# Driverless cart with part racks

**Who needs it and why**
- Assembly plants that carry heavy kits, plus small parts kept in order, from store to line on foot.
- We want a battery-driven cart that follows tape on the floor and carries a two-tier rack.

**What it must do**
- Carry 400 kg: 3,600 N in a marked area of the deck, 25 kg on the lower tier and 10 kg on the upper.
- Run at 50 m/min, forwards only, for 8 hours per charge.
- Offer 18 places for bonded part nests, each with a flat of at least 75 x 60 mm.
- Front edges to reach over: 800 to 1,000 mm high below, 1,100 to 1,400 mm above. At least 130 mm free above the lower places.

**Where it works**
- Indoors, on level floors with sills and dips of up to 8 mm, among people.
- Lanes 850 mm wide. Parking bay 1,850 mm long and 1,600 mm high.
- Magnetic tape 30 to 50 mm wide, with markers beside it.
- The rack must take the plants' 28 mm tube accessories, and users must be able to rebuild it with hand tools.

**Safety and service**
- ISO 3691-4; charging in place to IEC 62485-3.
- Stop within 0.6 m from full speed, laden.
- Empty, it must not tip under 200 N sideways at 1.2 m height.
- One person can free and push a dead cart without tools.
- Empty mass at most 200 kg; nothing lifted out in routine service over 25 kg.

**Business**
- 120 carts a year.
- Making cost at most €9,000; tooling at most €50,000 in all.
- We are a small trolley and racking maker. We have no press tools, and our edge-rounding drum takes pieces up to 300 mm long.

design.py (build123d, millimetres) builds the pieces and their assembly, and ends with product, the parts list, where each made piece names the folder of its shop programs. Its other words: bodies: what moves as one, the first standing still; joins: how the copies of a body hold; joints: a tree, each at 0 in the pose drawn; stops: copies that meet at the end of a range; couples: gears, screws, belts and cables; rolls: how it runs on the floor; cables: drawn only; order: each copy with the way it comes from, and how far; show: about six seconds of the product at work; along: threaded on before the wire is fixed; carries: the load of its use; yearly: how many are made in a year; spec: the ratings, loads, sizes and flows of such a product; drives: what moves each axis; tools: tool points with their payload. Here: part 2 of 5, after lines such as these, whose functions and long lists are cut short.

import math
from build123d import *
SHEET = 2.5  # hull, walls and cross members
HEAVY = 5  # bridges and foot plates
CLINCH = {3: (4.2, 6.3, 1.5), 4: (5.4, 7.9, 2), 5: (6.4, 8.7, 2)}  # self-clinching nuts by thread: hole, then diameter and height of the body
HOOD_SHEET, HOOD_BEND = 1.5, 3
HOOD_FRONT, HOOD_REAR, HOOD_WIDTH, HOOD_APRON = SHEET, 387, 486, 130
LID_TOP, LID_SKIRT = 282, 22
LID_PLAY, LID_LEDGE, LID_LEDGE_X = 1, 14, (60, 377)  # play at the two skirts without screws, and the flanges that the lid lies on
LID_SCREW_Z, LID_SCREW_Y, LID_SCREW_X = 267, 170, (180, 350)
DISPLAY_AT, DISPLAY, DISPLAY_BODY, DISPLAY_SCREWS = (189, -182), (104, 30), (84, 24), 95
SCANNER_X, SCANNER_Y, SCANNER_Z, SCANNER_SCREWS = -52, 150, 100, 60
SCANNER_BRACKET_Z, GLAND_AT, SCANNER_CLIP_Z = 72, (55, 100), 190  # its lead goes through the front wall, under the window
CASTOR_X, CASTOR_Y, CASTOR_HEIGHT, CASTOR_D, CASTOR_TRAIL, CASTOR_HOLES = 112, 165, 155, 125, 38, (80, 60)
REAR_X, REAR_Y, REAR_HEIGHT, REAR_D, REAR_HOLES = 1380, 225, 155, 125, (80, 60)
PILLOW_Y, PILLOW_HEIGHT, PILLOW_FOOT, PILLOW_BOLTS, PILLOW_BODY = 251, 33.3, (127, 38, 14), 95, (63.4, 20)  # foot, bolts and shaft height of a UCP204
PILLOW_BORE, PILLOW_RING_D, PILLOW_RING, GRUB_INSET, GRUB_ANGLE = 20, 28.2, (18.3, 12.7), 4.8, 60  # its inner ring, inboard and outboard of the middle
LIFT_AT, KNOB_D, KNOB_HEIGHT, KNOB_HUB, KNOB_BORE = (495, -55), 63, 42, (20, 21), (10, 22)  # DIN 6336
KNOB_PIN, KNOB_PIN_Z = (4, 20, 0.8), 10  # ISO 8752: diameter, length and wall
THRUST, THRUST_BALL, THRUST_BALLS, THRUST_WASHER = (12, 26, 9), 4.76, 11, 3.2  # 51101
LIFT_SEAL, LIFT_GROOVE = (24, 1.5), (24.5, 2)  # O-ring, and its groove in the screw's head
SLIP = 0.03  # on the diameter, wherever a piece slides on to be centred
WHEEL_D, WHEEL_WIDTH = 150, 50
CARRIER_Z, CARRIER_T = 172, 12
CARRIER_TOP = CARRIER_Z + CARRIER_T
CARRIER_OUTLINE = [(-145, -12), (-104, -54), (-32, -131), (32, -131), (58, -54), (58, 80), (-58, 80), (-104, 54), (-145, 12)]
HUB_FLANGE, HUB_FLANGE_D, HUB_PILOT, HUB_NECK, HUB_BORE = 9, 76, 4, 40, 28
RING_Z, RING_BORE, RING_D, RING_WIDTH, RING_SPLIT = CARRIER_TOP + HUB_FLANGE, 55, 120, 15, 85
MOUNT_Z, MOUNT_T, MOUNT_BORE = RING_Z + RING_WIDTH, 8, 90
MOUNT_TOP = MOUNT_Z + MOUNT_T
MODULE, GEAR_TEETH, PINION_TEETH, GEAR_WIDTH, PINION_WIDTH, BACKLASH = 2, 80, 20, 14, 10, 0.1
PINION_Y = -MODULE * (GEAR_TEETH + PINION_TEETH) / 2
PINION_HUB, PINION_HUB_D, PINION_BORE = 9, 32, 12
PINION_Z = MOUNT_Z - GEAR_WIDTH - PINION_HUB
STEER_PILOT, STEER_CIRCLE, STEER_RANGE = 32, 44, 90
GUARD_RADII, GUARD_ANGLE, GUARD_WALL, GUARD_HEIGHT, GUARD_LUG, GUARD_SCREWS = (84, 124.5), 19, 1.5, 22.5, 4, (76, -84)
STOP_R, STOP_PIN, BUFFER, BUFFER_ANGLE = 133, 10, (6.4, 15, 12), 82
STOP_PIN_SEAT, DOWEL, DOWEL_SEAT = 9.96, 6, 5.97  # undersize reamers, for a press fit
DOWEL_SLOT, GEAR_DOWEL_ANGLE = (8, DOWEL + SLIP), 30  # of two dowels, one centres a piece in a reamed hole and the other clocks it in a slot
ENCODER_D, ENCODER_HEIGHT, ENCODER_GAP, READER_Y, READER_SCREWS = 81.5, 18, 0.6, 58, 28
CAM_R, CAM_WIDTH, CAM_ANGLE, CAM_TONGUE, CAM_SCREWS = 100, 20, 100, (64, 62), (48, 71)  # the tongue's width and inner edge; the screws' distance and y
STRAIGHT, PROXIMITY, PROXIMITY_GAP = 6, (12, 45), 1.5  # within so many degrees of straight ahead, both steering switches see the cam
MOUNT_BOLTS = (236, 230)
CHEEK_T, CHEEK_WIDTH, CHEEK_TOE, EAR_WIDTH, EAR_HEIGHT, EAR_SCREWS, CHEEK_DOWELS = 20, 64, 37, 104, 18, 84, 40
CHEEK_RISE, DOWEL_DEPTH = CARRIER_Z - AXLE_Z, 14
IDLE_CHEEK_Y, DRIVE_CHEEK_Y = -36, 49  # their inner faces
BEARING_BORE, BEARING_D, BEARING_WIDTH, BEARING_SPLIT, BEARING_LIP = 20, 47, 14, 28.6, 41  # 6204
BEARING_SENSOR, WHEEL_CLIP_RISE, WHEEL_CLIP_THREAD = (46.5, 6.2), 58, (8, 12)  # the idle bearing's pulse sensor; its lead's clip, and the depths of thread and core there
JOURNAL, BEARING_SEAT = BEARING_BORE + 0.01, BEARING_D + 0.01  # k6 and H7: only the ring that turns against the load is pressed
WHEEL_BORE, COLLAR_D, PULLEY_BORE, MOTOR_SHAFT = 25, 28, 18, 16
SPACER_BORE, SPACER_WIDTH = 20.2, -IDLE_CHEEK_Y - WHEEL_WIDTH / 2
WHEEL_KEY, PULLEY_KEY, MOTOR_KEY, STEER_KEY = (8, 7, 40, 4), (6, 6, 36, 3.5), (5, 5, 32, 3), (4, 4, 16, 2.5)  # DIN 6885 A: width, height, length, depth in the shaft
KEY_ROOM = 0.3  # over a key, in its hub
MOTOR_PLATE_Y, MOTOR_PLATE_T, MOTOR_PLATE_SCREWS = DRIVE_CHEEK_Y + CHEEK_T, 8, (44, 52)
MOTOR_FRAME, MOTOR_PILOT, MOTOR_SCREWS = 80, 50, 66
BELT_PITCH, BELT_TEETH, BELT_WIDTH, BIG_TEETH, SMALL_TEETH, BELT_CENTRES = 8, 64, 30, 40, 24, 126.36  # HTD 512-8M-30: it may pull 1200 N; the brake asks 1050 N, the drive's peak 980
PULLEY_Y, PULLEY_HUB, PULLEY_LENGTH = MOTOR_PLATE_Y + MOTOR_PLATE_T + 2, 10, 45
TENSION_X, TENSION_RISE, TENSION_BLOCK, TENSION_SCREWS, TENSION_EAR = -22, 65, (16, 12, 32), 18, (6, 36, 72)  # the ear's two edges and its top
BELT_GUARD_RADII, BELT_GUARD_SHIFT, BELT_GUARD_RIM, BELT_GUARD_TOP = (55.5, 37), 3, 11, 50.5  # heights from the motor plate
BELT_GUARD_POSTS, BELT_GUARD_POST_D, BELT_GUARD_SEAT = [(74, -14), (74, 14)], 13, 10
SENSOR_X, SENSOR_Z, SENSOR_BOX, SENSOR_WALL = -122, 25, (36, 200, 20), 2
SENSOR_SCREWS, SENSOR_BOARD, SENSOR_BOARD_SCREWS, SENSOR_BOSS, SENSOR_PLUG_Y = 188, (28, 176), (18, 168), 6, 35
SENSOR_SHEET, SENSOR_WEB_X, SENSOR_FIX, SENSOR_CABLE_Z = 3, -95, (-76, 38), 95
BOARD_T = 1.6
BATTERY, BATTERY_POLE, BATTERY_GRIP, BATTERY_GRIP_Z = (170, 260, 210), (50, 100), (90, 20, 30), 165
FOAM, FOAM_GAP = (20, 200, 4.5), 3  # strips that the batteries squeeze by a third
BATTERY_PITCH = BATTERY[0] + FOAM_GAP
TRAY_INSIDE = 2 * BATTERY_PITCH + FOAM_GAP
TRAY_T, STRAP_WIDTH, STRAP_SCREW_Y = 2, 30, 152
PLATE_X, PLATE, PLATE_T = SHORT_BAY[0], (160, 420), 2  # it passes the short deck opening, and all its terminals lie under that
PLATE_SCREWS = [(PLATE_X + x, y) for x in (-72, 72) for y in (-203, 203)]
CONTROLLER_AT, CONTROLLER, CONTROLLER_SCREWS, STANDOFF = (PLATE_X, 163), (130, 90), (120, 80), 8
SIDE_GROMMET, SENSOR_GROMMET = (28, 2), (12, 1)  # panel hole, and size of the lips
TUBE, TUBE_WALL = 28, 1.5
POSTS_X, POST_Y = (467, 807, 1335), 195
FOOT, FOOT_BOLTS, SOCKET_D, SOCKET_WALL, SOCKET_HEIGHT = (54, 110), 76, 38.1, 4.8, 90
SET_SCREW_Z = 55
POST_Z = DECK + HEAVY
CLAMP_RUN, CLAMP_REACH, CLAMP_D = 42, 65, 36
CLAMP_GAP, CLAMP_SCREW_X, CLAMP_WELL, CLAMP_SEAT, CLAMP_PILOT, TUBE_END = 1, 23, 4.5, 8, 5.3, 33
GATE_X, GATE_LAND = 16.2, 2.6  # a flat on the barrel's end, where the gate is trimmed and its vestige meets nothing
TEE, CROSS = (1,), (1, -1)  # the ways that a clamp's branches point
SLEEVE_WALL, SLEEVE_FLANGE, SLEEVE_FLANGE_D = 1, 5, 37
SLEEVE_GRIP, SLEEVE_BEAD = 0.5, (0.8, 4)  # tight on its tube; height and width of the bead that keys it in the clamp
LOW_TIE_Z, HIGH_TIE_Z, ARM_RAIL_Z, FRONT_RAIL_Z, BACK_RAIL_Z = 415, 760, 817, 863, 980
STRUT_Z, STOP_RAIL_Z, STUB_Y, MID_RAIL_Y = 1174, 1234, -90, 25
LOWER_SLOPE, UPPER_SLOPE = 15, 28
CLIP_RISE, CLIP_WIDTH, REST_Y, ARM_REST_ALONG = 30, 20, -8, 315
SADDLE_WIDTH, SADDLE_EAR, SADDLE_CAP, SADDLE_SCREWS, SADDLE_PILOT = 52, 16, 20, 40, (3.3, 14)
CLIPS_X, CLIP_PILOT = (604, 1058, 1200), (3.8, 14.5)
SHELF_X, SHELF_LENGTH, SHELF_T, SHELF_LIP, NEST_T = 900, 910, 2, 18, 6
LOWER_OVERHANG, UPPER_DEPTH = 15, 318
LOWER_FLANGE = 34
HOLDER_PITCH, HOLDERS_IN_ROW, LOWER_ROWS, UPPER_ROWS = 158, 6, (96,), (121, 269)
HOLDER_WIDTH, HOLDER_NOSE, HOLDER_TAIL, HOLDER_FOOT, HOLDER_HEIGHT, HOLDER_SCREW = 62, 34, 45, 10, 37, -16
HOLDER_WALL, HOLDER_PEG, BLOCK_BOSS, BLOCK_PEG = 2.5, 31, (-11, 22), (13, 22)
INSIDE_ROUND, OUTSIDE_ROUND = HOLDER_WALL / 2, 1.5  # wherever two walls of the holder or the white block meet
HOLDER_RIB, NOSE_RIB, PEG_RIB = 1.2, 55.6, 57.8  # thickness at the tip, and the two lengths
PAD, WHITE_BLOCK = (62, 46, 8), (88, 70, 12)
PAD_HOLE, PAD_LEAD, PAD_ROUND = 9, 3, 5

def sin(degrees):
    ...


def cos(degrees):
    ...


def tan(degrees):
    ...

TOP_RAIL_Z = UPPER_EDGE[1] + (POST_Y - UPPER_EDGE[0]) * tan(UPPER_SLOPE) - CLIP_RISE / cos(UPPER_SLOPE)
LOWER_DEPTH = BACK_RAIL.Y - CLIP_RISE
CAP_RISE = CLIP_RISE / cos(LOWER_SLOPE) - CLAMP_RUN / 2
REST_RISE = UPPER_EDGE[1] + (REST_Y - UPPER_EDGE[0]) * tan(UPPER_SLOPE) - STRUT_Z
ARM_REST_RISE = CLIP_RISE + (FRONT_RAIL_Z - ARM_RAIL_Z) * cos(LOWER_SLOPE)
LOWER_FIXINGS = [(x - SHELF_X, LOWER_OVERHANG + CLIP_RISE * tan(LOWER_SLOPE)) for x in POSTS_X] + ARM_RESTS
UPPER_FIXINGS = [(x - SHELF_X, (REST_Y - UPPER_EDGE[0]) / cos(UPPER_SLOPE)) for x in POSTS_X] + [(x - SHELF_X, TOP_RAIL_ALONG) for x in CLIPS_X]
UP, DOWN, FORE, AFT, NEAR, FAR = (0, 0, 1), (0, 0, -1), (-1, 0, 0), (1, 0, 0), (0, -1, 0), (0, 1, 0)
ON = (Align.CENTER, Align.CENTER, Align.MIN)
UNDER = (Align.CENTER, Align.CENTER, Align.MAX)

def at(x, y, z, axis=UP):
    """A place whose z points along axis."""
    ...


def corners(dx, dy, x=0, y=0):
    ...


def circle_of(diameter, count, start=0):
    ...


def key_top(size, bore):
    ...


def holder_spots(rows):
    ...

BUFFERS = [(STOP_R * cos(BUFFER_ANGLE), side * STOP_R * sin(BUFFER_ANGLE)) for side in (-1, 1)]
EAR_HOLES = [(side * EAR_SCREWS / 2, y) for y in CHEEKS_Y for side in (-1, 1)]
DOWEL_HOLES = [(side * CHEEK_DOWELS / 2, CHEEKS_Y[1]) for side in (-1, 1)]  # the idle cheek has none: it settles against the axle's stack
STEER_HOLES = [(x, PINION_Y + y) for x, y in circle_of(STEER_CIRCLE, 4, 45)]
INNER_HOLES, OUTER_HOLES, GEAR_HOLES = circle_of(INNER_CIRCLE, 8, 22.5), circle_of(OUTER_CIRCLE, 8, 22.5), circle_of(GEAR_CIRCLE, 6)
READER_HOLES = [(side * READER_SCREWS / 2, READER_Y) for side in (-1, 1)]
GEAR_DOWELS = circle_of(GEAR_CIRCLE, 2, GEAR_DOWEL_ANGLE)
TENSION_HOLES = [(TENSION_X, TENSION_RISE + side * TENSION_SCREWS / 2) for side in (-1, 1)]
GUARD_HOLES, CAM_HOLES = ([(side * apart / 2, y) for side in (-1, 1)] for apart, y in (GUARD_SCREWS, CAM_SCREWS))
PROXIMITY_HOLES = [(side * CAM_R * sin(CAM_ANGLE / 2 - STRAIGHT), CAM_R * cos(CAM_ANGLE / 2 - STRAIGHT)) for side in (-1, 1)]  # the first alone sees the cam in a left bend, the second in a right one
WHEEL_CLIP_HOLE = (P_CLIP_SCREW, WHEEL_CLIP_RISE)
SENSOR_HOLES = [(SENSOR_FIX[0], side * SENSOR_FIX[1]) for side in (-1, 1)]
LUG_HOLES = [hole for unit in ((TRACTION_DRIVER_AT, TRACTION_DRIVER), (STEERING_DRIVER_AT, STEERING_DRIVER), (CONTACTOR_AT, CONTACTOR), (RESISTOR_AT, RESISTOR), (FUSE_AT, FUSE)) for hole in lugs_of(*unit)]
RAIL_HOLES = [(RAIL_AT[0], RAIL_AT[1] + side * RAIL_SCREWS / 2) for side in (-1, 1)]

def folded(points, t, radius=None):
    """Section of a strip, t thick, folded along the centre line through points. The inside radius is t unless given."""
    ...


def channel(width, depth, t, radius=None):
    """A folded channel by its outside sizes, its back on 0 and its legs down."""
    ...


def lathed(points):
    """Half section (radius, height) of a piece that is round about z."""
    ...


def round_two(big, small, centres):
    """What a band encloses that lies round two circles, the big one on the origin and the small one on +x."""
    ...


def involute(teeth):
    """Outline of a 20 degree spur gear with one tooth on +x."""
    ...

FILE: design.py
def make_lid():
    """Its front and far skirts are screwed against the hood, so its middle lies half the play to the near side."""
    t, corner, aside = HOOD_SHEET, HOOD_SHEET + HOOD_BEND, LID_PLAY / 2
    front, rear, width = HOOD_FRONT - t, HOOD_REAR + LID_PLAY + t, HOOD_WIDTH + LID_PLAY + 2 * t
    with BuildPart() as lid:
        extrude(Plane.YZ.offset(front + corner + t) * channel(width, LID_SKIRT, t, HOOD_BEND), amount=rear - front - 2 * (corner + t), dir=AFT)
        section = folded([(front + t / 2, -LID_SKIRT), (front + t / 2, -t / 2), (rear - t / 2, -t / 2), (rear - t / 2, -12)], t, HOOD_BEND)  # the rear skirt clears the cables' loops
        extrude(Plane.XZ * section, amount=width / 2 - corner - t, both=True)
        with Locations(*[((front + rear) / 2, s * (width - t) / 2, -LID_SKIRT) for s in (-1, 1)]):  # the skirts close the corners
            Box(rear - front, t, LID_SKIRT - corner - t, align=ON)
        with Locations((front + t / 2, 0, -LID_SKIRT)):
            Box(t, width - 2 * t - 1, LID_SKIRT - corner - t, align=ON)
        with BuildSketch():
            with Locations((DISPLAY_AT[0], DISPLAY_AT[1] + aside)):
                RectangleRounded(DISPLAY_BODY[0] + 1, DISPLAY_BODY[1] + 1, 1)
                with GridLocations(DISPLAY_SCREWS, 0, 2, 1):
                    Circle(CLINCH[3][0] / 2)
        extrude(amount=-t, mode=Mode.SUBTRACT)
        with Locations(*[at(front, s * LID_SCREW_Y + aside, LID_SCREW_Z - LID_TOP, FORE) for s in (-1, 1)], *[at(x, width / 2, LID_SCREW_Z - LID_TOP, FAR) for x in LID_SCREW_X]):
            Hole(5 / 2, t)
    return lid.part


def make_scanner_bracket():
    with BuildPart() as bracket:
        extrude(Plane.XZ * folded([(-SHEET / 2, SCANNER_BRACKET_Z - SCANNER_Z - 10), (-SHEET / 2, -SHEET / 2), (-70, -SHEET / 2)], SHEET), amount=42, both=True)
        with Locations((SCANNER_X, 0)), GridLocations(0, SCANNER_SCREWS, 1, 2):
            Hole(5.5 / 2)
        with Locations(at(0, 0, SCANNER_BRACKET_Z - SCANNER_Z, AFT)), GridLocations(SCANNER_SCREWS, 0, 2, 1):
            Hole(5.5 / 2, SHEET)
    return bracket.part


# ---------------------------------------------------------------- Battery bay and electrical plate
def make_battery_tray():
    half = (TRAY_INSIDE + TRAY_T) / 2
    with BuildPart() as tray:
        extrude(Plane.XZ * folded([(-half, 30), (-half, TRAY_T / 2), (half, TRAY_T / 2), (half, 30)], TRAY_T), amount=STRAP_SCREW_Y + 12, both=True)
        with GridLocations(BATTERY_PITCH, 2 * STRAP_SCREW_Y, 2, 2):
            Hole(5.5 / 2)
    return tray.part


def make_battery_strap():
    t = TRAY_T
    leg, toe, top = (BATTERY[1] + t) / 2 + FOAM_GAP, STRAP_SCREW_Y + 10, BATTERY[2] + FOAM_GAP + t / 2
    with BuildPart() as strap:
        extrude(Plane.YZ * folded([(-toe, t / 2), (-leg, t / 2), (-leg, top), (leg, top), (leg, t / 2), (toe, t / 2)], t), amount=STRAP_WIDTH / 2, both=True)
        with GridLocations(0, 2 * STRAP_SCREW_Y, 1, 2):
            Hole(5.5 / 2)
    return strap.part


def make_electrical_plate():
    with BuildPart() as plate:
        with BuildSketch():
            RectangleRounded(*PLATE, 5)
            for holes, d in ((PLATE_SCREWS, 5.5), (LUG_HOLES + RAIL_HOLES, CLINCH[4][0]), (corners(*CONTROLLER_SCREWS, *CONTROLLER_AT), CLINCH[3][0])):  # clearance, nuts, standoffs
                with Locations(*[(x - PLATE_X, y) for x, y in holes]):
                    Circle(d / 2, mode=Mode.SUBTRACT)
        extrude(amount=PLATE_T)
    return plate.part


def circuit_board(size, screws, hole):
    with BuildPart() as board:
        Box(*size, BOARD_T, align=ON)
        with GridLocations(*screws, 2, 2):
            Hole(hole / 2)
    return board.part


def make_controller_board():
    return circuit_board(CONTROLLER, CONTROLLER_SCREWS, 3.2)


def make_sensor_board():
    return circuit_board(SENSOR_BOARD[::-1], SENSOR_BOARD_SCREWS[::-1], 3.2)


# ---------------------------------------------------------------- Drive unit
def make_mounting_plate():
    with BuildPart() as plate:
        with BuildSketch() as outline:
            x, y = MOUNT_BOLTS[0] / 2 + 22, STOP_R + 9
            Polygon((-x, -y), (x, -y), (x, 44 - y), (84, -55), (84, 55), (x, y - 44), (x, y), (-x, y), (-x, y - 44), (-84, 55), (-84, -55), (-x, 44 - y), align=None)
            fillet(outline.vertices(), 15)
            Circle(MOUNT_BORE / 2, mode=Mode.SUBTRACT)
            with Locations((-34, -103), (-34, 103)):
                SlotOverall(72, 36, mode=Mode.SUBTRACT)
        extrude(amount=MOUNT_T)
        for holes, d in ((corners(*MOUNT_BOLTS), 11), (PROXIMITY_HOLES, PROXIMITY[0] + 0.2), (GEAR_DOWELS, DOWEL_SEAT), (GEAR_HOLES, 5.5), (OUTER_HOLES, 5), (BUFFERS, 6), (READER_HOLES, 3)):  # the last three are tapped
            with Locations(*holes):
                Hole(d / 2)
        chamfer([e for e in plate.edges().filter_by(GeomType.CIRCLE).group_by(Axis.Z)[-1] if round(2 * e.radius, 2) == DOWEL_SEAT], 0.5)
    return plate.part


def dowel_slot(depth):
    """The room for a pair's second dowel. Its x lies along the line between the two, so that their distance is free."""
    with BuildPart() as slot:
        with BuildSketch():
            SlotOverall(*DOWEL_SLOT)
        extrude(amount=depth)
        with BuildSketch(Plane.XY.offset(depth - 0.5)):  # lead-in
            SlotOverall(*DOWEL_SLOT)
        extrude(amount=0.5, taper=-45)
    return slot.part


def make_fixed_gear():
    with BuildPart() as gear:
        extrude(involute(GEAR_TEETH), amount=GEAR_WIDTH, dir=UP)
        bore = (RING_D + SLIP) / 2  # the gear is dowelled to the mounting plate, and centres the slewing ring
        revolve(lathed([(0, 0), (bore, 0), (bore, GEAR_WIDTH - 0.6), (bore + 0.6, GEAR_WIDTH), (0, GEAR_WIDTH)]), Axis.Z, mode=Mode.SUBTRACT)
        with Locations(*GEAR_HOLES):
            Hole(5 / 2)  # tapped M5
        with Locations((*GEAR_DOWELS[0], GEAR_WIDTH)):
            CounterSinkHole(DOWEL / 2, DOWEL / 2 + 0.5, counter_sink_angle=90)
        with Locations(Location(GEAR_DOWELS[1], GEAR_DOWEL_ANGLE)):
            add(dowel_slot(GEAR_WIDTH), mode=Mode.SUBTRACT)
    return gear.part


def make_pinion():
    with BuildPart() as pinion:
        Cylinder(PINION_HUB_D / 2, PINION_HUB, align=ON)
        extrude(Plane.XY.offset(PINION_HUB) * involute(PINION_TEETH), amount=PINION_WIDTH, dir=UP)
        Hole(PINION_BORE / 2)
        chamfer(pinion.edges().filter_by(GeomType.CIRCLE).group_by(Axis.Z)[0], 0.5)
        Box(key_top(STEER_KEY, PINION_BORE) + KEY_ROOM, STEER_KEY[0], PINION_HUB + PINION_WIDTH, align=(Align.MIN, Align.CENTER, Align.MIN), mode=Mode.SUBTRACT)
        with Locations(at(0, 0, PINION_HUB / 2, AFT)):
            Cylinder(5 / 2, PINION_HUB_D, align=ON, mode=Mode.SUBTRACT)  # set screw M5 on the key
    return pinion.part


def make_pinion_guard():
    """A hood over the pinion, open toward the fixed gear; its back is curved about the steering axis to pass the buffers."""
    inner, outer = GUARD_RADII

    def sector(inset):
        with BuildSketch() as shape:
            apex = -inset / sin(GUARD_ANGLE)
            Polygon((0, apex), (-2 * outer * tan(GUARD_ANGLE), apex - 2 * outer), (2 * outer * tan(GUARD_ANGLE), apex - 2 * outer), align=None)
            Circle(outer - inset, mode=Mode.INTERSECT)
        return shape.sketch

    with BuildPart() as guard:
        extrude(sector(0), amount=GUARD_HEIGHT, dir=UP)
        with BuildSketch():
            with Locations((0, GUARD_SCREWS[1])):
                SlotCenterToCenter(GUARD_SCREWS[0], 11)
        extrude(amount=GUARD_LUG)
        extrude(sector(GUARD_WALL), amount=GUARD_HEIGHT - GUARD_WALL, dir=UP, mode=Mode.SUBTRACT)
        Hole(inner)
        with Locations(*GUARD_HOLES):
            Hole(4.5 / 2)
    return guard.part


def make_steering_hub():
    bore, neck, seat, flange = HUB_BORE / 2, (HUB_NECK - SLIP) / 2, (RING_BORE - SLIP) / 2, HUB_FLANGE_D / 2
    shoulder = MOUNT_TOP - CARRIER_TOP
    top = shoulder + ENCODER_HEIGHT
    with BuildPart() as hub:
        revolve(lathed([(bore + 1, -HUB_PILOT), (neck - 0.5, -HUB_PILOT), (neck, 0.5 - HUB_PILOT), (neck, 0), (flange, 0), (flange, HUB_FLANGE), (seat, HUB_FLANGE), (seat, shoulder - 1), (seat - 1, shoulder),
                        (neck, shoulder), (neck, top - 1), (neck - 1, top), (bore + 2, top), (bore, top - 2), (bore, 1 - HUB_PILOT)]), Axis.Z)
        with Locations(*INNER_HOLES):
            Hole(5.5 / 2)
    return hub.part


def carrier_blank():
    """The carrier plate with its round holes."""
    with BuildPart() as plate:
        with BuildSketch() as outline:
            Polygon(*CARRIER_OUTLINE, align=None)
            fillet(outline.vertices(), 10)
        extrude(amount=CARRIER_T)
        for holes, d in (([(0, 0)], HUB_NECK), ([(0, PINION_Y)], STEER_PILOT), (INNER_HOLES + STEER_HOLES, 5.5), (DOWEL_HOLES[:1], DOWEL), ([(-STOP_R, 0)], STOP_PIN_SEAT), (EAR_HOLES, 8), (SENSOR_HOLES + CAM_HOLES, 5), (GUARD_HOLES, 4)):  # the last three are tapped
            with Locations(*holes):
                Hole(d / 2)
        chamfer([e for e in plate.edges().filter_by(GeomType.CIRCLE).group_by(Axis.Z)[-1] if round(2 * e.radius, 2) in (HUB_NECK, STEER_PILOT, STOP_PIN_SEAT, DOWEL)], 0.5)
    return plate.part


def make_carrier_plate():
    with BuildPart() as plate:
        add(carrier_blank())
        with Locations(DOWEL_HOLES[1]):
            add(dowel_slot(CARRIER_T), mode=Mode.SUBTRACT)
    return plate.part


def make_steering_cam():
    """A steel arc on the carrier, which passes under the two steering switches."""
    (width, edge), reach = CAM_TONGUE, 2 * CAM_R
    with BuildPart() as cam:
        with BuildSketch() as outline:
            Polygon((0, 0), (reach * tan(CAM_ANGLE / 2), reach), (-reach * tan(CAM_ANGLE / 2), reach), align=None)
            Circle(CAM_R + CAM_WIDTH / 2, mode=Mode.INTERSECT)
            Circle(CAM_R - CAM_WIDTH / 2, mode=Mode.SUBTRACT)
            with Locations((0, edge)):
                Rectangle(width, CAM_R - edge, align=(Align.CENTER, Align.MIN))
            fillet(outline.vertices(), 2)
        extrude(amount=HEAVY)
        with Locations(*CAM_HOLES):
            Hole(5.5 / 2)
    return cam.part


def cheek_outline(rise=CHEEK_RISE):
    body, ear, neck = CHEEK_WIDTH / 2, EAR_WIDTH / 2, CHEEK_RISE - EAR_HEIGHT
    with BuildSketch() as outline:
        Polygon((-body, -CHEEK_TOE), (body, -CHEEK_TOE), (body, neck), (ear, neck), (ear, rise), (-ear, rise), (-ear, neck), (-body, neck), align=None)
        fillet(outline.vertices().group_by(Axis.Y)[0], 10)
        fillet([v for v in outline.vertices() if abs(abs(v.X) - body) + abs(v.Y - neck) < 0.01], 3)
    return outline.sketch


def make_cheek():
    """The axle's bearing enters from z = CHEEK_T."""
    with BuildPart() as cheek:
        extrude(cheek_outline(), amount=CHEEK_T, dir=UP)
        with Locations((0, 0, CHEEK_T)):
            CounterBoreHole(BEARING_LIP / 2, BEARING_SEAT / 2, BEARING_WIDTH)
        chamfer([e for e in cheek.edges().filter_by(GeomType.CIRCLE).group_by(Axis.Z)[-1] if e.radius > 20], 0.5)
        with Locations(*corners(*MOTOR_PLATE_SCREWS), *TENSION_HOLES):
            Hole(6 / 2)  # tapped M6
        with Locations((*WHEEL_CLIP_HOLE, CHEEK_T)):
            CounterBoreHole(3.3 / 2, 4 / 2, *WHEEL_CLIP_THREAD)  # tapped M4
        with Locations(at(0, CHEEK_RISE, CHEEK_T / 2, FAR)):
            with GridLocations(EAR_SCREWS, 0, 2, 1):
                Hole(9 / 2, EAR_HEIGHT)
            with GridLocations(CHEEK_DOWELS, 0, 2, 1):
                Hole(DOWEL_SEAT / 2, DOWEL_DEPTH)
    return cheek.part


def make_motor_plate():
    with BuildPart() as plate:
        with BuildSketch():
            length = BELT_CENTRES + (MOTOR_FRAME + CHEEK_WIDTH) / 2 + 8
            with Locations((length / 2 - CHEEK_WIDTH / 2 - 4, 0)):
                RectangleRounded(length, MOTOR_FRAME + 8, 8)
            front, rear, top = TENSION_EAR
            with Locations(((front + rear) / 2, -top / 2)):  # the tension screw pushes on this ear
                RectangleRounded(rear - front, top, 3)
            SlotOverall(34, 28, mode=Mode.SUBTRACT)
            with GridLocations(*MOTOR_PLATE_SCREWS, 2, 2):  # slots tension the belt
                SlotOverall(11, 6.6, mode=Mode.SUBTRACT)
            with Locations((BELT_CENTRES, 0)):
                Circle(MOTOR_PILOT / 2 + 0.15, mode=Mode.SUBTRACT)
                with GridLocations(MOTOR_SCREWS, MOTOR_SCREWS, 2, 2):
                    Circle(6.6 / 2, mode=Mode.SUBTRACT)
        extrude(amount=MOTOR_PLATE_T)
        with Locations(*BELT_GUARD_POSTS):
            Hole(4 / 2)  # tapped M4
    return plate.part


def make_tension_block():
    with BuildPart() as block:
        Box(*TENSION_BLOCK)
        with Locations(at(0, 0, 0, FAR)), GridLocations(0, TENSION_SCREWS, 1, 2):
            Hole(6.6 / 2)
        with Locations(at(0, 0, 0, FORE)):
            Hole(6 / 2)  # tapped M6
    return block.part


def make_belt_guard():
    """A shell over belt and pulleys, on two posts between the belt's runs. It moves with the motor plate."""
    (big, small), shift = BELT_GUARD_RADII, BELT_GUARD_SHIFT
    with BuildPart() as guard:
        for inset, mode in ((0, Mode.ADD), (GUARD_WALL, Mode.SUBTRACT)):
            extrude(Pos(-shift, 0, BELT_GUARD_RIM) * round_two(big - inset, small - inset, BELT_CENTRES + shift), amount=BELT_GUARD_TOP - BELT_GUARD_RIM - inset, dir=UP, mode=mode)
        with Locations(*[(x, y, BELT_GUARD_TOP) for x, y in BELT_GUARD_POSTS]):
            Cylinder(BELT_GUARD_POST_D / 2, BELT_GUARD_TOP, align=UNDER)
            CounterBoreHole(4.5 / 2, 8.5 / 2, BELT_GUARD_TOP - BELT_GUARD_SEAT)
    return guard.part


AXLE_ENDS = (IDLE_CHEEK_Y - BEARING_WIDTH - 2, PULLEY_Y + PULLEY_LENGTH)
AXLE_KEYS = ((WHEEL_KEY, 0, WHEEL_BORE), (PULLEY_KEY, PULLEY_Y + 2 + PULLEY_KEY[2] / 2, PULLEY_BORE))  # key, its middle, its shaft


def make_axle():
    start, end = AXLE_ENDS
    journal, seat, collar, nose, half = JOURNAL / 2, (WHEEL_BORE - SLIP) / 2, COLLAR_D / 2, (PULLEY_BORE - SLIP) / 2, WHEEL_WIDTH / 2
    with BuildPart() as axle:
        revolve(lathed([(0, start), (journal - 1, start), (journal, start + 1), (journal, -half), (seat - 0.5, -half), (seat, 0.5 - half), (seat, half), (collar, half), (collar, DRIVE_CHEEK_Y),
                        (journal, DRIVE_CHEEK_Y), (journal, PULLEY_Y - 0.5), (journal - 0.5, PULLEY_Y), (nose, PULLEY_Y), (nose, end - 1), (nose - 1, end), (0, end)]), Axis.Z)
        for (width, _, length, depth), middle, d in AXLE_KEYS:
            with BuildSketch(Plane.YZ.offset(d / 2 - depth)):
                with Locations((0, middle)):
                    SlotOverall(length, width, rotation=90)
            extrude(amount=depth, mode=Mode.SUBTRACT)
    return axle.part


def make_axle_spacer():
    with BuildPart() as spacer:
        Cylinder(COLLAR_D / 2, SPACER_WIDTH, align=ON)
        Hole(SPACER_BORE / 2)
    return spacer.part


def make_sensor_bracket():
    t, lid = SENSOR_SHEET, SENSOR_Z + SENSOR_BOX[2]
    with BuildPart() as bracket:
        section = folded([(SENSOR_X - SENSOR_BOX[0] / 2, lid + t / 2), (SENSOR_WEB_X, lid + t / 2), (SENSOR_WEB_X, CARRIER_Z - t / 2), (SENSOR_FIX[0] + 10, CARRIER_Z - t / 2)], t)
        extrude(Plane.XZ * section, amount=SENSOR_BOX[1] / 2, both=True)
        with BuildSketch(Plane.YZ):
            wide, narrow = SENSOR_BOX[1] / 2, SENSOR_FIX[1] + 12
            Polygon((-wide, 0), (wide, 0), (wide, lid + 22), (narrow, CARRIER_Z - 45), (narrow, CARRIER_Z), (-narrow, CARRIER_Z), (-narrow, CARRIER_Z - 45), (-wide, lid + 22), align=None)
        extrude(amount=-200, mode=Mode.INTERSECT)
        with Locations(*SENSOR_HOLES):
            Hole(5.5 / 2)
        with Locations((SENSOR_X, 0)), GridLocations(0, SENSOR_SCREWS, 1, 2):
            Hole(4.5 / 2)
        with Locations((SENSOR_X, SENSOR_PLUG_Y, lid), at(SENSOR_WEB_X, SENSOR_PLUG_Y, SENSOR_CABLE_Z, AFT)):
            Hole(SENSOR_GROMMET[0] / 2, t)
    return bracket.part


def make_sensor_housing():
    width, length, height = SENSOR_BOX
    with BuildPart() as housing:
        Box(width, length, height, align=ON)
        fillet(housing.edges().filter_by(Axis.Z), 4)
        with BuildSketch(Plane.XY.offset(SENSOR_WALL)):
            RectangleRounded(width - 2 * SENSOR_WALL, SENSOR_BOARD[1] + 2, 2)
        extrude(amount=height, mode=Mode.SUBTRACT)
        with GridLocations(*SENSOR_BOARD_SCREWS, 2, 2):
            Cylinder(3.5, SENSOR_WALL + SENSOR_BOSS, align=ON)
            with Locations((0, 0, SENSOR_WALL + SENSOR_BOSS)):
                Hole(2.2 / 2, SENSOR_BOSS + 1)
        with Locations((0, 0, height)), GridLocations(0, SENSOR_SCREWS, 1, 2):
            Hole(3.3 / 2, 15)
    return housing.part


# ---------------------------------------------------------------- Rack
def tube(length):
    with BuildPart() as piece:
        with BuildSketch():
            Circle(TUBE / 2)
            Circle(TUBE / 2 - TUBE_WALL, mode=Mode.SUBTRACT)
        extrude(amount=length)
    return piece.part


TUBE_LENGTHS = {
    "Front post": FRONT_RAIL_Z + CLAMP_RUN / 2 - POST_Z,
    "Rear post": TOP_RAIL_Z + CLAMP_RUN / 2 - POST_Z,
    "Stub": STOP_RAIL_Z - STRUT_Z + CLAMP_RUN,
    "Tie": 2 * POST_Y - 2 * TUBE_END,
    "Short rail": POSTS_X[1] - POSTS_X[0] - 2 * TUBE_END,
    "Long rail": POSTS_X[2] - POSTS_X[1] - 2 * TUBE_END,
    "Lower arm": 2 * POST_Y / cos(LOWER_SLOPE) - 2 * TUBE_END,
    "Upper arm": math.hypot(POST_Y - MID_RAIL_Y, TOP_RAIL_Z - STRUT_Z) - 2 * TUBE_END,
    "Strut": POST_Y - STUB_Y - 2 * TUBE_END,
}


def make_front_post():
    return tube(TUBE_LENGTHS["Front post"])


def make_rear_post():
    return tube(TUBE_LENGTHS["Rear post"])


def make_stub():
    return tube(TUBE_LENGTHS["Stub"])


def make_tie():
    return tube(TUBE_LENGTHS["Tie"])


def make_short_rail():
    return tube(TUBE_LENGTHS["Short rail"])


def make_long_rail():
    return tube(TUBE_LENGTHS["Long rail"])


def make_lower_arm():
    return tube(TUBE_LENGTHS["Lower arm"])


def make_upper_arm():
    return tube(TUBE_LENGTHS["Upper arm"])


def make_strut():
    return tube(TUBE_LENGTHS["Strut"])


def make_foot_plate():
    with BuildPart() as plate:
        with BuildSketch():
            RectangleRounded(*FOOT, 5)
            Circle(4, mode=Mode.SUBTRACT)  # drain
            with GridLocations(0, FOOT_BOLTS, 1, 2):
                Circle(9 / 2, mode=Mode.SUBTRACT)
        extrude(amount=HEAVY)
    return plate.part


def make_foot_socket():
    with BuildPart() as socket:
        Cylinder(SOCKET_D / 2, SOCKET_HEIGHT, align=ON)
        Hole(SOCKET_D / 2 - SOCKET_WALL)
        with Locations(at(0, 0, SET_SCREW_Z, FAR)):
            Cylinder(5 / 2, SOCKET_D, align=ON, mode=Mode.SUBTRACT)  # tapped M5
    return socket.part


def clamp_channels(branches):
    """The hollow of a clamp: the through tube along y, and along x a seat for each branch's sleeve."""
    with BuildPart() as hollow:
        with Locations(at(0, 0, 0, FAR)):
            Cylinder(TUBE / 2, 2 * CLAMP_RUN)
        throat, seat, (bead, width) = TUBE / 2 - 0.4, TUBE / 2 + SLEEVE_WALL, SLEEVE_BEAD
        channel_side = ((0, 0), (CLAMP_REACH + 5, 0), (CLAMP_REACH + 5, seat), (TUBE_END + width + bead / 4, seat), (TUBE_END + width, seat + bead), (TUBE_END, seat + bead), (TUBE_END - 1.5, throat), (0, throat))
        for side in branches:
            with BuildSketch():
                Polygon(*[(side * x, r) for x, r in channel_side], align=None)
            revolve(axis=Axis.X)
    return hollow.part


def clamp_shell(branches):
    """Half a clamp without its screw bosses. Two halves stand CLAMP_GAP apart, so that the screws squeeze the tubes."""
    r, run, end = CLAMP_D / 2, CLAMP_RUN / 2, CLAMP_REACH
    with BuildPart() as shell:
        with BuildSketch():
            Polygon((0, -run), (TUBE / 2, -run), (r + 0.2, 1.2 - run), (r + 0.2, run - 1.2), (TUBE / 2, run), (0, run), align=None)
        revolve(axis=Axis.Y)
        for side in branches:
            with BuildSketch():
                Polygon(*[(side * x, y) for x, y in ((0, 0), (end, 0), (end, r), (end - 1, r + 1), (end - 7, r + 1), (end - 10, r - 0.2), (0, r - 0.2))], align=None)  # with a bead at the mouth
            revolve(axis=Axis.X)
        add(clamp_channels(branches), mode=Mode.SUBTRACT)
        split(bisect_by=Plane.XY.offset(CLAMP_GAP / 2))
        with Locations((GATE_X, run, CLAMP_GAP / 2)):
            Box(GATE_LAND, GATE_LAND, GATE_LAND, align=(Align.CENTER, Align.MAX, Align.MIN))
    return shell.part


def clamp_cap(branches):
    """The half that takes the screws' heads, each in a well."""
    with BuildPart() as cap:
        add(clamp_shell(branches))
        with Locations(*[(side * CLAMP_SCREW_X, 0) for side in branches]):
            with Locations((0, 0, CLAMP_WELL)):
                Cone(8.4, 8.8, TUBE / 2 + 1 - CLAMP_WELL, align=ON)
            with Locations((0, 0, CLAMP_SEAT)):
                Cone(6.2, 6.5, CLAMP_D / 2 - CLAMP_SEAT, align=ON, mode=Mode.SUBTRACT)
            Hole(6.8 / 2)
    return cap.part


def clamp_base(branches):
    """The half in whose bosses the screws form their threads."""
    with BuildPart() as base:
        add(clamp_shell(branches))
        with Locations(*[(side * CLAMP_SCREW_X, 0, CLAMP_GAP / 2) for side in branches]):
            Cone(6.4, 6.7, TUBE / 2 + 1, align=ON)
            Cone(CLAMP_PILOT / 2 + 0.15, CLAMP_PILOT / 2 - 0.15, CLAMP_D / 2, align=ON, mode=Mode.SUBTRACT)
    return base.part


def make_tee_cap():
    return clamp_cap(TEE)


def make_tee_base():
    return clamp_base(TEE)


def make_cross_cap():
    return clamp_cap(CROSS)


def make_cross_base():
    return clamp_base(CROSS)


def make_grip_sleeve():
    bore, seat, length, (bead, width) = (TUBE - SLEEVE_GRIP) / 2, TUBE / 2 + SLEEVE_WALL, CLAMP_REACH - TUBE_END, SLEEVE_BEAD
    with BuildPart() as sleeve:
        revolve(lathed([(bore, 0), (seat + bead, 0), (seat + bead, width), (seat, width + bead / 4), (seat, length), (SLEEVE_FLANGE_D / 2, length),
                         (SLEEVE_FLANGE_D / 2, length + SLEEVE_FLANGE / 2), (seat + 0.5, length + SLEEVE_FLANGE), (bore, length + SLEEVE_FLANGE)]), Axis.Z)
    return sleeve.part


def make_post_cap():
    """Plugs a front post; its top lies in the slope of the lower tray."""
    top = Plane.XY.offset(CAP_RISE).rotated((LOWER_SLOPE, 0, 0))
    with BuildPart() as cap:
        plug = TUBE / 2 - TUBE_WALL - 0.3  # with room for the epoxy
        revolve(lathed([(0, -20), (plug - 1, -20), (plug, -18), (plug, 0), (TUBE / 2, 0), (TUBE / 2, 2 * CAP_RISE), (0, 2 * CAP_RISE)]), Axis.Z)
        split(bisect_by=top, keep=Keep.BOTTOM)
        with Locations(top):
            Hole(3.8 / 2, 18)
    return cap.part

def saddle(pad):
    """Sits on a tube along y and is clamped there by a cap. Its tray is screwed to the pad, which is a place over the tube."""
    with BuildPart() as seat:
        with Locations((0, 0, CLAMP_GAP / 2)):
            Box(SADDLE_WIDTH, CLIP_WIDTH, SADDLE_EAR, align=ON)
        with BuildSketch(Plane.XZ):
            Rectangle(CLIP_WIDTH, pad.position.length + CLIP_WIDTH, rotation=math.degrees(math.atan2(-pad.position.X, pad.position.Z)), align=(Align.CENTER, Align.MIN))
        extrude(amount=CLIP_WIDTH / 2, both=True)
        split(bisect_by=Plane(pad), keep=Keep.BOTTOM)
        with Locations(at(0, 0, 0, FAR)):
            Hole(TUBE / 2)
        with Locations(pad):
            Cylinder(CLIP_PILOT[0] / 2, CLIP_PILOT[1], align=UNDER, mode=Mode.SUBTRACT)
        with Locations((0, 0, CLAMP_GAP / 2)), GridLocations(SADDLE_SCREWS, 0, 2, 1):
            Cylinder(SADDLE_PILOT[0] / 2, SADDLE_PILOT[1], align=ON, mode=Mode.SUBTRACT)
    return seat.part


def make_rail_clip():
    return saddle(Rot(0, -UPPER_SLOPE, 0) * Pos(0, 0, CLIP_RISE))


def make_tray_rest():
    return saddle(Location((0, 0, REST_RISE), (UPPER_SLOPE, 0, 0)))


def make_arm_rest():
    return saddle(Pos(0, 0, ARM_REST_RISE))


def make_saddle_cap():
    """Stands CLAMP_GAP off its saddle, so that the two screws squeeze the tube."""
    with BuildPart() as cap:
        with Locations((0, 0, -SADDLE_CAP)):
            Box(SADDLE_WIDTH, CLIP_WIDTH, SADDLE_CAP - CLAMP_GAP / 2, align=ON)
        with Locations(at(0, 0, 0, FAR)):
            Hole(TUBE / 2)
        with GridLocations(SADDLE_SCREWS, 0, 2, 1):
            Hole(4.5 / 2)
    return cap.part


def shelf_holes(rows, fixings):
    """Holes that a tray and its board share: the holders' screws and pegs, and the screws into the rack."""
    with BuildSketch() as holes:
        with Locations(*holder_spots(rows)), Locations((0, HOLDER_SCREW), (0, HOLDER_PEG)):
            Circle(5.5 / 2)
        with Locations(*fixings):
            Circle(5.5 / 2)
    return holes.sketch


def make_lower_tray():
    t = SHELF_T
    with BuildPart() as tray:
        extrude(Plane.YZ * folded([(t / 2, SHELF_LIP), (t / 2, t / 2), (LOWER_DEPTH - t / 2, t / 2), (LOWER_DEPTH - t / 2, -LOWER_FLANGE)], t), amount=SHELF_LENGTH / 2, both=True)
        extrude(shelf_holes(LOWER_ROWS, LOWER_FIXINGS), amount=t, dir=UP, mode=Mode.SUBTRACT)
    return tray.part


def make_upper_tray():
    t = SHELF_T
    with BuildPart() as tray:
        extrude(Plane.YZ * folded([(t / 2, SHELF_LIP), (t / 2, t / 2), (UPPER_DEPTH, t / 2)], t), amount=SHELF_LENGTH / 2, both=True)
        extrude(shelf_holes(UPPER_ROWS, UPPER_FIXINGS), amount=t, dir=UP, mode=Mode.SUBTRACT)
    return tray.part


def nest_board(depth, rows, fixings):
    front = 2 * SHELF_T  # behind the bend of the tray's lip
    with BuildPart() as board:
        with BuildSketch():
            with Locations((0, (depth + front) / 2)):
                RectangleRounded(SHELF_LENGTH, depth - front, 3)
            add(shelf_holes(rows, fixings), mode=Mode.SUBTRACT)
        extrude(amount=NEST_T)
    return board.part


def make_lower_board():
    return nest_board(LOWER_DEPTH, LOWER_ROWS, LOWER_FIXINGS)


def make_upper_board():
    return nest_board(UPPER_DEPTH, UPPER_ROWS, UPPER_FIXINGS)


def holder_body(inset):
    """A round-nosed foot and a tower behind it; with an inset, the room inside them."""
    with BuildPart() as body:
        with BuildSketch() as foot:
            with Locations((0, (HOLDER_TAIL - HOLDER_NOSE) / 2)):
                Rectangle(HOLDER_WIDTH - 2 * inset, HOLDER_TAIL + HOLDER_NOSE - 2 * inset)
            fillet(foot.vertices().group_by(Axis.Y)[0], 28 - inset)
            fillet(foot.vertices().group_by(Axis.Y)[-1], 8 - inset)
        extrude(amount=HOLDER_HEIGHT - inset, taper=2)
        with BuildSketch(Plane.YZ) as step:  # the step down to the nose
            Polygon((-2 * HOLDER_NOSE, HOLDER_FOOT - inset), (inset, HOLDER_FOOT - inset), (inset + 3, HOLDER_HEIGHT + 1 - inset), (-2 * HOLDER_NOSE, HOLDER_HEIGHT + 1), align=None)
            fillet(step.vertices().group_by(Axis.Y)[0].sort_by(Axis.X)[-1], INSIDE_ROUND + inset)
        extrude(amount=HOLDER_WIDTH, both=True, mode=Mode.SUBTRACT)
        nose = body.edges().filter_by_position(Axis.Z, HOLDER_FOOT - inset - 0.1, HOLDER_FOOT).sort_by(Axis.Y)[0]  # its round runs on up both sides of the step
        fillet([nose, *body.edges().group_by(Axis.Z)[-1]], INSIDE_ROUND if inset else OUTSIDE_ROUND)
    return body.part


def make_holder():
    with BuildPart() as holder:
        add(holder_body(0))
        add(holder_body(HOLDER_WALL), mode=Mode.SUBTRACT)
        for y, length, top in ((HOLDER_SCREW, NOSE_RIB, HOLDER_FOOT), (HOLDER_PEG, PEG_RIB, HOLDER_HEIGHT)):  # ribs tie boss and peg to the walls
            with BuildSketch():
                with Locations((0, y)):
                    Rectangle(length, HOLDER_RIB)
            extrude(amount=top - HOLDER_WALL + 0.5, taper=-0.55)
        with Locations((0, HOLDER_SCREW)):
            Cone(4.6, 4.8, HOLDER_FOOT - 1, align=ON)
            Cone(3, 2.75, HOLDER_FOOT, align=ON, mode=Mode.SUBTRACT)
        with Locations((0, HOLDER_PEG, 1 - NEST_T)):  # peg in the board
            Cone(2.1, 2.6, HOLDER_HEIGHT + NEST_T - 2, align=ON)
        with Locations((0, HOLDER_PEG, HOLDER_HEIGHT)):  # cores the peg's root
            Cone(1, 1.3, 14, align=UNDER, mode=Mode.SUBTRACT)
        with Locations(BLOCK_BOSS, BLOCK_PEG):
            Hole(4.5 / 2)
    return holder.part


def make_pad():
    with BuildPart() as pad:
        with BuildSketch():
            with Locations((0, PAD[1] / 2 - PAD_LEAD)):
                RectangleRounded(PAD[0], PAD[1], PAD_ROUND)
            with Locations(BLOCK_BOSS, BLOCK_PEG):
                Circle(PAD_HOLE / 2, mode=Mode.SUBTRACT)
        extrude(amount=PAD[2])
    return pad.part


def block_body(inset):
    width, depth, height = WHITE_BLOCK
    with BuildPart() as body:
        with BuildSketch():
            with Locations((0, depth / 2)):
                RectangleRounded(width - 2 * inset, depth - 2 * inset, 2 if inset else 4)
        extrude(amount=height - inset, taper=2)
        fillet(body.edges().group_by(Axis.Z)[-1], INSIDE_ROUND if inset else OUTSIDE_ROUND)
    return body.part


def make_white_block():
    inside = WHITE_BLOCK[2] - HOLDER_WALL
    with BuildPart() as block:
        add(block_body(0))
        add(block_body(HOLDER_WALL), mode=Mode.SUBTRACT)
        with BuildSketch():  # rib that lies on the pad
            with Locations((0, PAD[1] - 10)):
                Rectangle(WHITE_BLOCK[0] - HOLDER_WALL, 1.2)
        extrude(amount=inside + 0.5, taper=-1)
        with Locations((*BLOCK_BOSS, -PAD[2])):
            Cone(3.9, 4.2, PAD[2] + inside + 1, align=ON)
            Cone(1.75, 1.55, PAD[2] + inside - 1, align=ON, mode=Mode.SUBTRACT)
        with Locations((*BLOCK_PEG, -PAD[2] - HOLDER_WALL)):
            Cone(1.9, 2.3, PAD[2] + HOLDER_WALL + inside + 1, align=ON)
    return block.part


# ---------------------------------------------------------------- Bought units
def make_castor_plate():
    with BuildPart() as plate:
        Box(100, 85, 3, align=UNDER)
        fillet(plate.edges().filter_by(Axis.Z), 7.5)
        with GridLocations(*CASTOR_HOLES, 2, 2):
            Hole(9 / 2)
        revolve(lathed([(0, -3), (23, -3), (29.5, -8), (6, -8), (6, -17.2), (9, -17.2), (6, -20), (0, -20)]), Axis.Z)  # upper race and king pin
    return plate.part


def make_castor_fork():
    axle = CASTOR_D / 2 - CASTOR_HEIGHT
    with BuildPart() as fork:
        extrude(Plane.YZ * Pos(0, -14) * channel(50, 100, 3, 4.5), amount=60, both=True)
        with BuildSketch(Plane.XZ):
            with Locations((CASTOR_TRAIL, axle)):
                Circle(13)
            Polygon((-32, -14), (-32, -25), (CASTOR_TRAIL - 9, axle - 9), (CASTOR_TRAIL + 12.5, axle + 3), (32, -25), (32, -14), align=None)
        extrude(amount=30, both=True, mode=Mode.INTERSECT)
        with Locations((0, 0, -14)):
            Cone(32, 29.5, 5.9, align=ON)  # lower race
            Hole(6.1, 10)
        with Locations(at(CASTOR_TRAIL, 0, axle, FAR)):
            Cylinder(5, 66)
        with BuildSketch(Plane.XZ.offset(25), Plane.XZ.offset(-31.5)):
            with Locations((CASTOR_TRAIL, axle)):
                RegularPolygon(8, 6, major_radius=False)
        extrude(amount=6.5)
    return fork.part


def wheel_body(d, width, hub_d, hub_length, bore):
    r, half, rim = d / 2, width / 2, 0.38 * d
    side = [(bore / 2, hub_length / 2), (hub_d / 2, hub_length / 2), (hub_d / 2 + 2, half / 3), (rim - 2, half / 3), (rim, half), (r, half)]
    with BuildPart() as wheel:
        revolve(lathed(side + [(x, -z) for x, z in side[::-1]]), Axis.Z)
        fillet([e for e in wheel.edges().filter_by(GeomType.CIRCLE) if e.radius > r - 0.1], width / 8)
    return wheel.part


def make_castor_wheel():
    return wheel_body(CASTOR_D, 37, 22, 43.6, 10.2)


def make_rear_bracket():
    axle = REAR_D / 2 - REAR_HEIGHT
    with BuildPart() as bracket:
        Box(100, 85, 4, align=UNDER)
        fillet(bracket.edges().filter_by(Axis.Z), 7.5)
        with GridLocations(*REAR_HOLES, 2, 2):
            Hole(9 / 2)
        with BuildSketch(Plane.XZ.offset(22), Plane.XZ.offset(-26)):
            Polygon((-31, -2), (-15.3, axle - 3), (15.3, axle - 3), (31, -2), align=None)
            with Locations((0, axle)):
                Circle(15.6)
        extrude(amount=4)
        with BuildSketch(Plane.XZ.offset(26), Plane.XZ.offset(-33)):
            with Locations((0, axle)):
                RegularPolygon(9.5, 6, major_radius=False)
        extrude(amount=7)
        with Locations(at(0, 0, axle, FAR)):
            Cylinder(6, 52)
    return bracket.part


def make_rear_wheel():
    return wheel_body(REAR_D, 40, 28, 43.6, 12.2)


def make_pillow_block():  # the housing with the outer ring of its insert
    """About its shaft, which lies along z; the foot is toward +y."""
    (length, width, foot), (d, thickness) = PILLOW_FOOT, PILLOW_BODY
    with BuildPart() as block:
        with BuildSketch(Plane.XZ.offset(-PILLOW_HEIGHT)):
            RectangleRounded(length, width, 11)
            with GridLocations(PILLOW_BOLTS, 0, 2, 1):
                SlotOverall(18, 13, mode=Mode.SUBTRACT)
        extrude(amount=foot)
        with BuildSketch():
            Circle(d / 2)
            Polygon((-d / 2, 0), (d / 2, 0), (d / 2 + 3, PILLOW_HEIGHT - foot), (-d / 2 - 3, PILLOW_HEIGHT - foot), align=None)
        extrude(amount=thickness / 2, both=True)
        with Locations(at(0, 0, 0, (sin(40), -cos(40), 0))):  # grease nipple
            Cylinder(3, d / 2 + 7, align=ON)
        with Locations(*[at(0, 0, way * thickness / 2, (0, 0, way)) for way in (-1, 1)]):
            CounterBoreHole(PILLOW_RING_D / 2 + 0.05, 19, 1.5)
    return block.part


GRUBS = [at(0, 0, GRUB_INSET - PILLOW_RING[0], (side * sin(GRUB_ANGLE), -cos(GRUB_ANGLE), 0)) for side in (-1, 1)]


def make_pillow_ring():
    with BuildPart() as inner:
        with Locations((0, 0, -PILLOW_RING[0])):
            add(ring(PILLOW_BORE, PILLOW_RING_D, sum(PILLOW_RING)))
        with Locations(*GRUBS):
            Cylinder(6 / 2, PILLOW_RING_D, align=ON, mode=Mode.SUBTRACT)
    return inner.part


def make_lift_knob():
    hub_d, hub_height = KNOB_HUB
    with BuildPart() as knob:
        with BuildSketch(Plane.XY.offset(hub_height)) as star:
            Circle(KNOB_D / 2)
            with PolarLocations(KNOB_D / 2 + 4, 7):
                Circle(9.5, mode=Mode.SUBTRACT)
            fillet(star.vertices(), 4)
        extrude(amount=KNOB_HEIGHT - hub_height)
        with Locations((0, 0, KNOB_HEIGHT - KNOB_D)):  # domed top
            Sphere(KNOB_D, mode=Mode.INTERSECT)
        Cylinder(hub_d / 2, hub_height, align=ON)
        Cylinder(KNOB_BORE[0] / 2, KNOB_BORE[1], align=ON, mode=Mode.SUBTRACT)
        with Locations(at(0, 0, KNOB_PIN_Z, FAR)):
            Hole(KNOB_PIN[0] / 2)
    return knob.part


def make_knob_pin():
    d, length, wall = KNOB_PIN
    with BuildPart() as pin:
        Cylinder(d / 2, length)
        chamfer(pin.edges().filter_by(GeomType.CIRCLE), wall / 2)
        Hole(d / 2 - wall)
        Box(d, 0.5, length, align=(Align.MIN, Align.CENTER, Align.CENTER), mode=Mode.SUBTRACT)
    return pin.part


THRUST_RACE = (THRUST[0] + THRUST[1]) / 4


def thrust_washer(bore):
    with BuildPart() as washer:
        add(ring(bore, THRUST[1], THRUST_WASHER))
        with Locations((0, 0, THRUST[2] / 2)):
            Torus(THRUST_RACE, THRUST_BALL / 2 + 0.02, mode=Mode.SUBTRACT)
    return washer.part


def make_thrust_balls():
    with BuildPart() as balls:
        Cylinder(THRUST_RACE + 2.8, 1.6)  # the cage
        Hole(THRUST_RACE - 2.8)
        with PolarLocations(THRUST_RACE, THRUST_BALLS):
            Sphere(THRUST_BALL / 2)
    return balls.part


def make_lift_seal():
    with BuildPart() as seal:
        Torus(sum(LIFT_SEAL) / 2, LIFT_SEAL[1] / 2)
    return seal.part


def make_drive_wheel():
    with BuildPart() as wheel:
        add(wheel_body(WHEEL_D, WHEEL_WIDTH, 48, WHEEL_WIDTH, WHEEL_BORE))
        Box(WHEEL_BORE / 2 + 3.3, WHEEL_KEY[0], WHEEL_WIDTH, align=(Align.MIN, Align.CENTER, Align.CENTER), mode=Mode.SUBTRACT)
    return wheel.part


def ring(bore, outside, height):
    with BuildPart() as piece:
        Cylinder(outside / 2, height, align=ON)
        Hole(bore / 2)
    return piece.part


def make_bearing_outer():  # 6204 with its seals
    with BuildPart() as outer:
        Cylinder(BEARING_D / 2, BEARING_WIDTH, align=ON)
        chamfer(outer.edges().filter_by(GeomType.CIRCLE), 0.3)
        Hole((BEARING_SPLIT + 0.6) / 2)
    return outer.part


def make_sensor_bearing_outer():
    """A 6204 with a pulse sensor on the face toward the wheel; the lead leaves it along +y."""
    with BuildPart() as outer:
        add(make_bearing_outer())
        with Locations((0, 0, BEARING_WIDTH)):
            add(ring(BEARING_SPLIT + 0.6, *BEARING_SENSOR))
    return outer.part


def make_steering_switch():
    with BuildPart() as switch:
        Cylinder(PROXIMITY[0] / 2, PROXIMITY[1], align=ON)
        chamfer(switch.edges().filter_by(GeomType.CIRCLE), 0.6)
    return switch.part


def make_slewing_outer():
    with BuildPart() as outer:
        add(ring(RING_SPLIT + 0.2, RING_D, RING_WIDTH))
        with Locations(*[at(x, y, 0, DOWN) for x, y in OUTER_HOLES]):
            CounterBoreHole(5.5 / 2, 9.5 / 2, 5.4)
    return outer.part


def make_slewing_inner():
    with BuildPart() as inner:
        add(ring(RING_BORE, RING_SPLIT, RING_WIDTH))
        with Locations(*INNER_HOLES):
            Hole(5 / 2)
    return inner.part


def make_encoder_ring():
    with BuildPart() as encoder:
        revolve(lathed([(HUB_NECK / 2, 0), (ENCODER_D / 2, 0), (ENCODER_D / 2, 10), (28, 10), (28, ENCODER_HEIGHT), (HUB_NECK / 2, ENCODER_HEIGHT)]), Axis.Z)
        with Locations(at(0, 0, 14, FORE)):
            Cylinder(4 / 2, 30, align=ON, mode=Mode.SUBTRACT)
    return encoder.part


def make_encoder_reader():
    with BuildPart() as reader:
        with Locations((0, ENCODER_D / 2 + ENCODER_GAP, 0)):
            Box(35, 25, 10, align=(Align.CENTER, Align.MIN, Align.MIN))
        with Locations(*READER_HOLES):
            Hole(3.4 / 2)
    return reader.part


def make_steering_motor():
    with BuildPart() as motor:
        revolve(lathed([(6.1, -10), (6.1, 4), (STEER_PILOT / 2 - 0.5, 4), (STEER_PILOT / 2 - 0.02, 3.5), (STEER_PILOT / 2 - 0.02, 0), (28, 0), (28, -56), (26, -57), (26, -120), (23, -123), (0, -123), (0, -10)]), Axis.Z)
        with Locations(*circle_of(STEER_CIRCLE, 4, 45)):
            Hole(5 / 2, 10)
        with Locations(at(0, 0, -105, FORE)):  # keyed M17 hybrid plug: 14 A pins for the phases, and five small ones for the Hall sensors
            Cylinder(10.5, 44, align=ON)
    return motor.part


STEER_KEY_Z = (PINION_HUB + PINION_WIDTH) / 2


def make_steering_shaft():
    top = PINION_Z + PINION_HUB + PINION_WIDTH - CARRIER_Z
    with BuildPart() as shaft:
        revolve(lathed([(0, -10), (PINION_BORE / 2 - 0.01, -10), (PINION_BORE / 2 - 0.01, top - 0.5), (PINION_BORE / 2 - 0.5, top), (0, top)]), Axis.Z)
        with BuildSketch(Plane.YZ.offset(PINION_BORE / 2 - STEER_KEY[3])):
            with Locations((0, PINION_Z - CARRIER_Z + STEER_KEY_Z)):
                SlotOverall(STEER_KEY[2], STEER_KEY[0], rotation=90)
        extrude(amount=STEER_KEY[3], mode=Mode.SUBTRACT)
    return shaft.part


GEARHEAD_LENGTH, MOTOR_LENGTH, BRAKE_LENGTH, MOTOR_PLUGS, BRAKE_PLUG = 55, 80, 40, (-88, -116), -152


def make_traction_gearhead():
    with BuildPart() as gearhead:
        Box(MOTOR_FRAME, MOTOR_FRAME, GEARHEAD_LENGTH, align=UNDER)
        fillet(gearhead.edges().filter_by(Axis.Z), 6)
        Cylinder(MOTOR_PILOT / 2, 3, align=ON)
        Hole(MOTOR_SHAFT / 2 + 0.1, 15)
        with GridLocations(MOTOR_SCREWS, MOTOR_SCREWS, 2, 2):
            Hole(6 / 2, 14)
    return gearhead.part


def make_traction_motor():
    with BuildPart() as motor:
        with Locations((0, 0, -GEARHEAD_LENGTH)):
            Box(MOTOR_FRAME, MOTOR_FRAME, MOTOR_LENGTH, align=UNDER)
        chamfer(motor.edges().filter_by(Axis.Z), 14)
        with Locations(*[at(0, 0, z, NEAR) for z in MOTOR_PLUGS]):  # keyed plugs: phases, and feedback
            Cylinder(9, MOTOR_FRAME / 2 + 14, align=ON)
    return motor.part


def make_traction_brake():
    with BuildPart() as brake:
        with Locations((0, 0, -GEARHEAD_LENGTH - MOTOR_LENGTH)):
            Cylinder(38, BRAKE_LENGTH, align=UNDER)
        fillet(brake.edges().group_by(Axis.Z)[0], 5)
        with Locations(at(0, 0, BRAKE_PLUG, NEAR)):  # keyed M12 plug
            Cylinder(7.5, MOTOR_FRAME / 2 + 14, align=ON)
    return brake.part


MOTOR_KEY_Z = PULLEY_Y - MOTOR_PLATE_Y + 2 + MOTOR_KEY[2] / 2
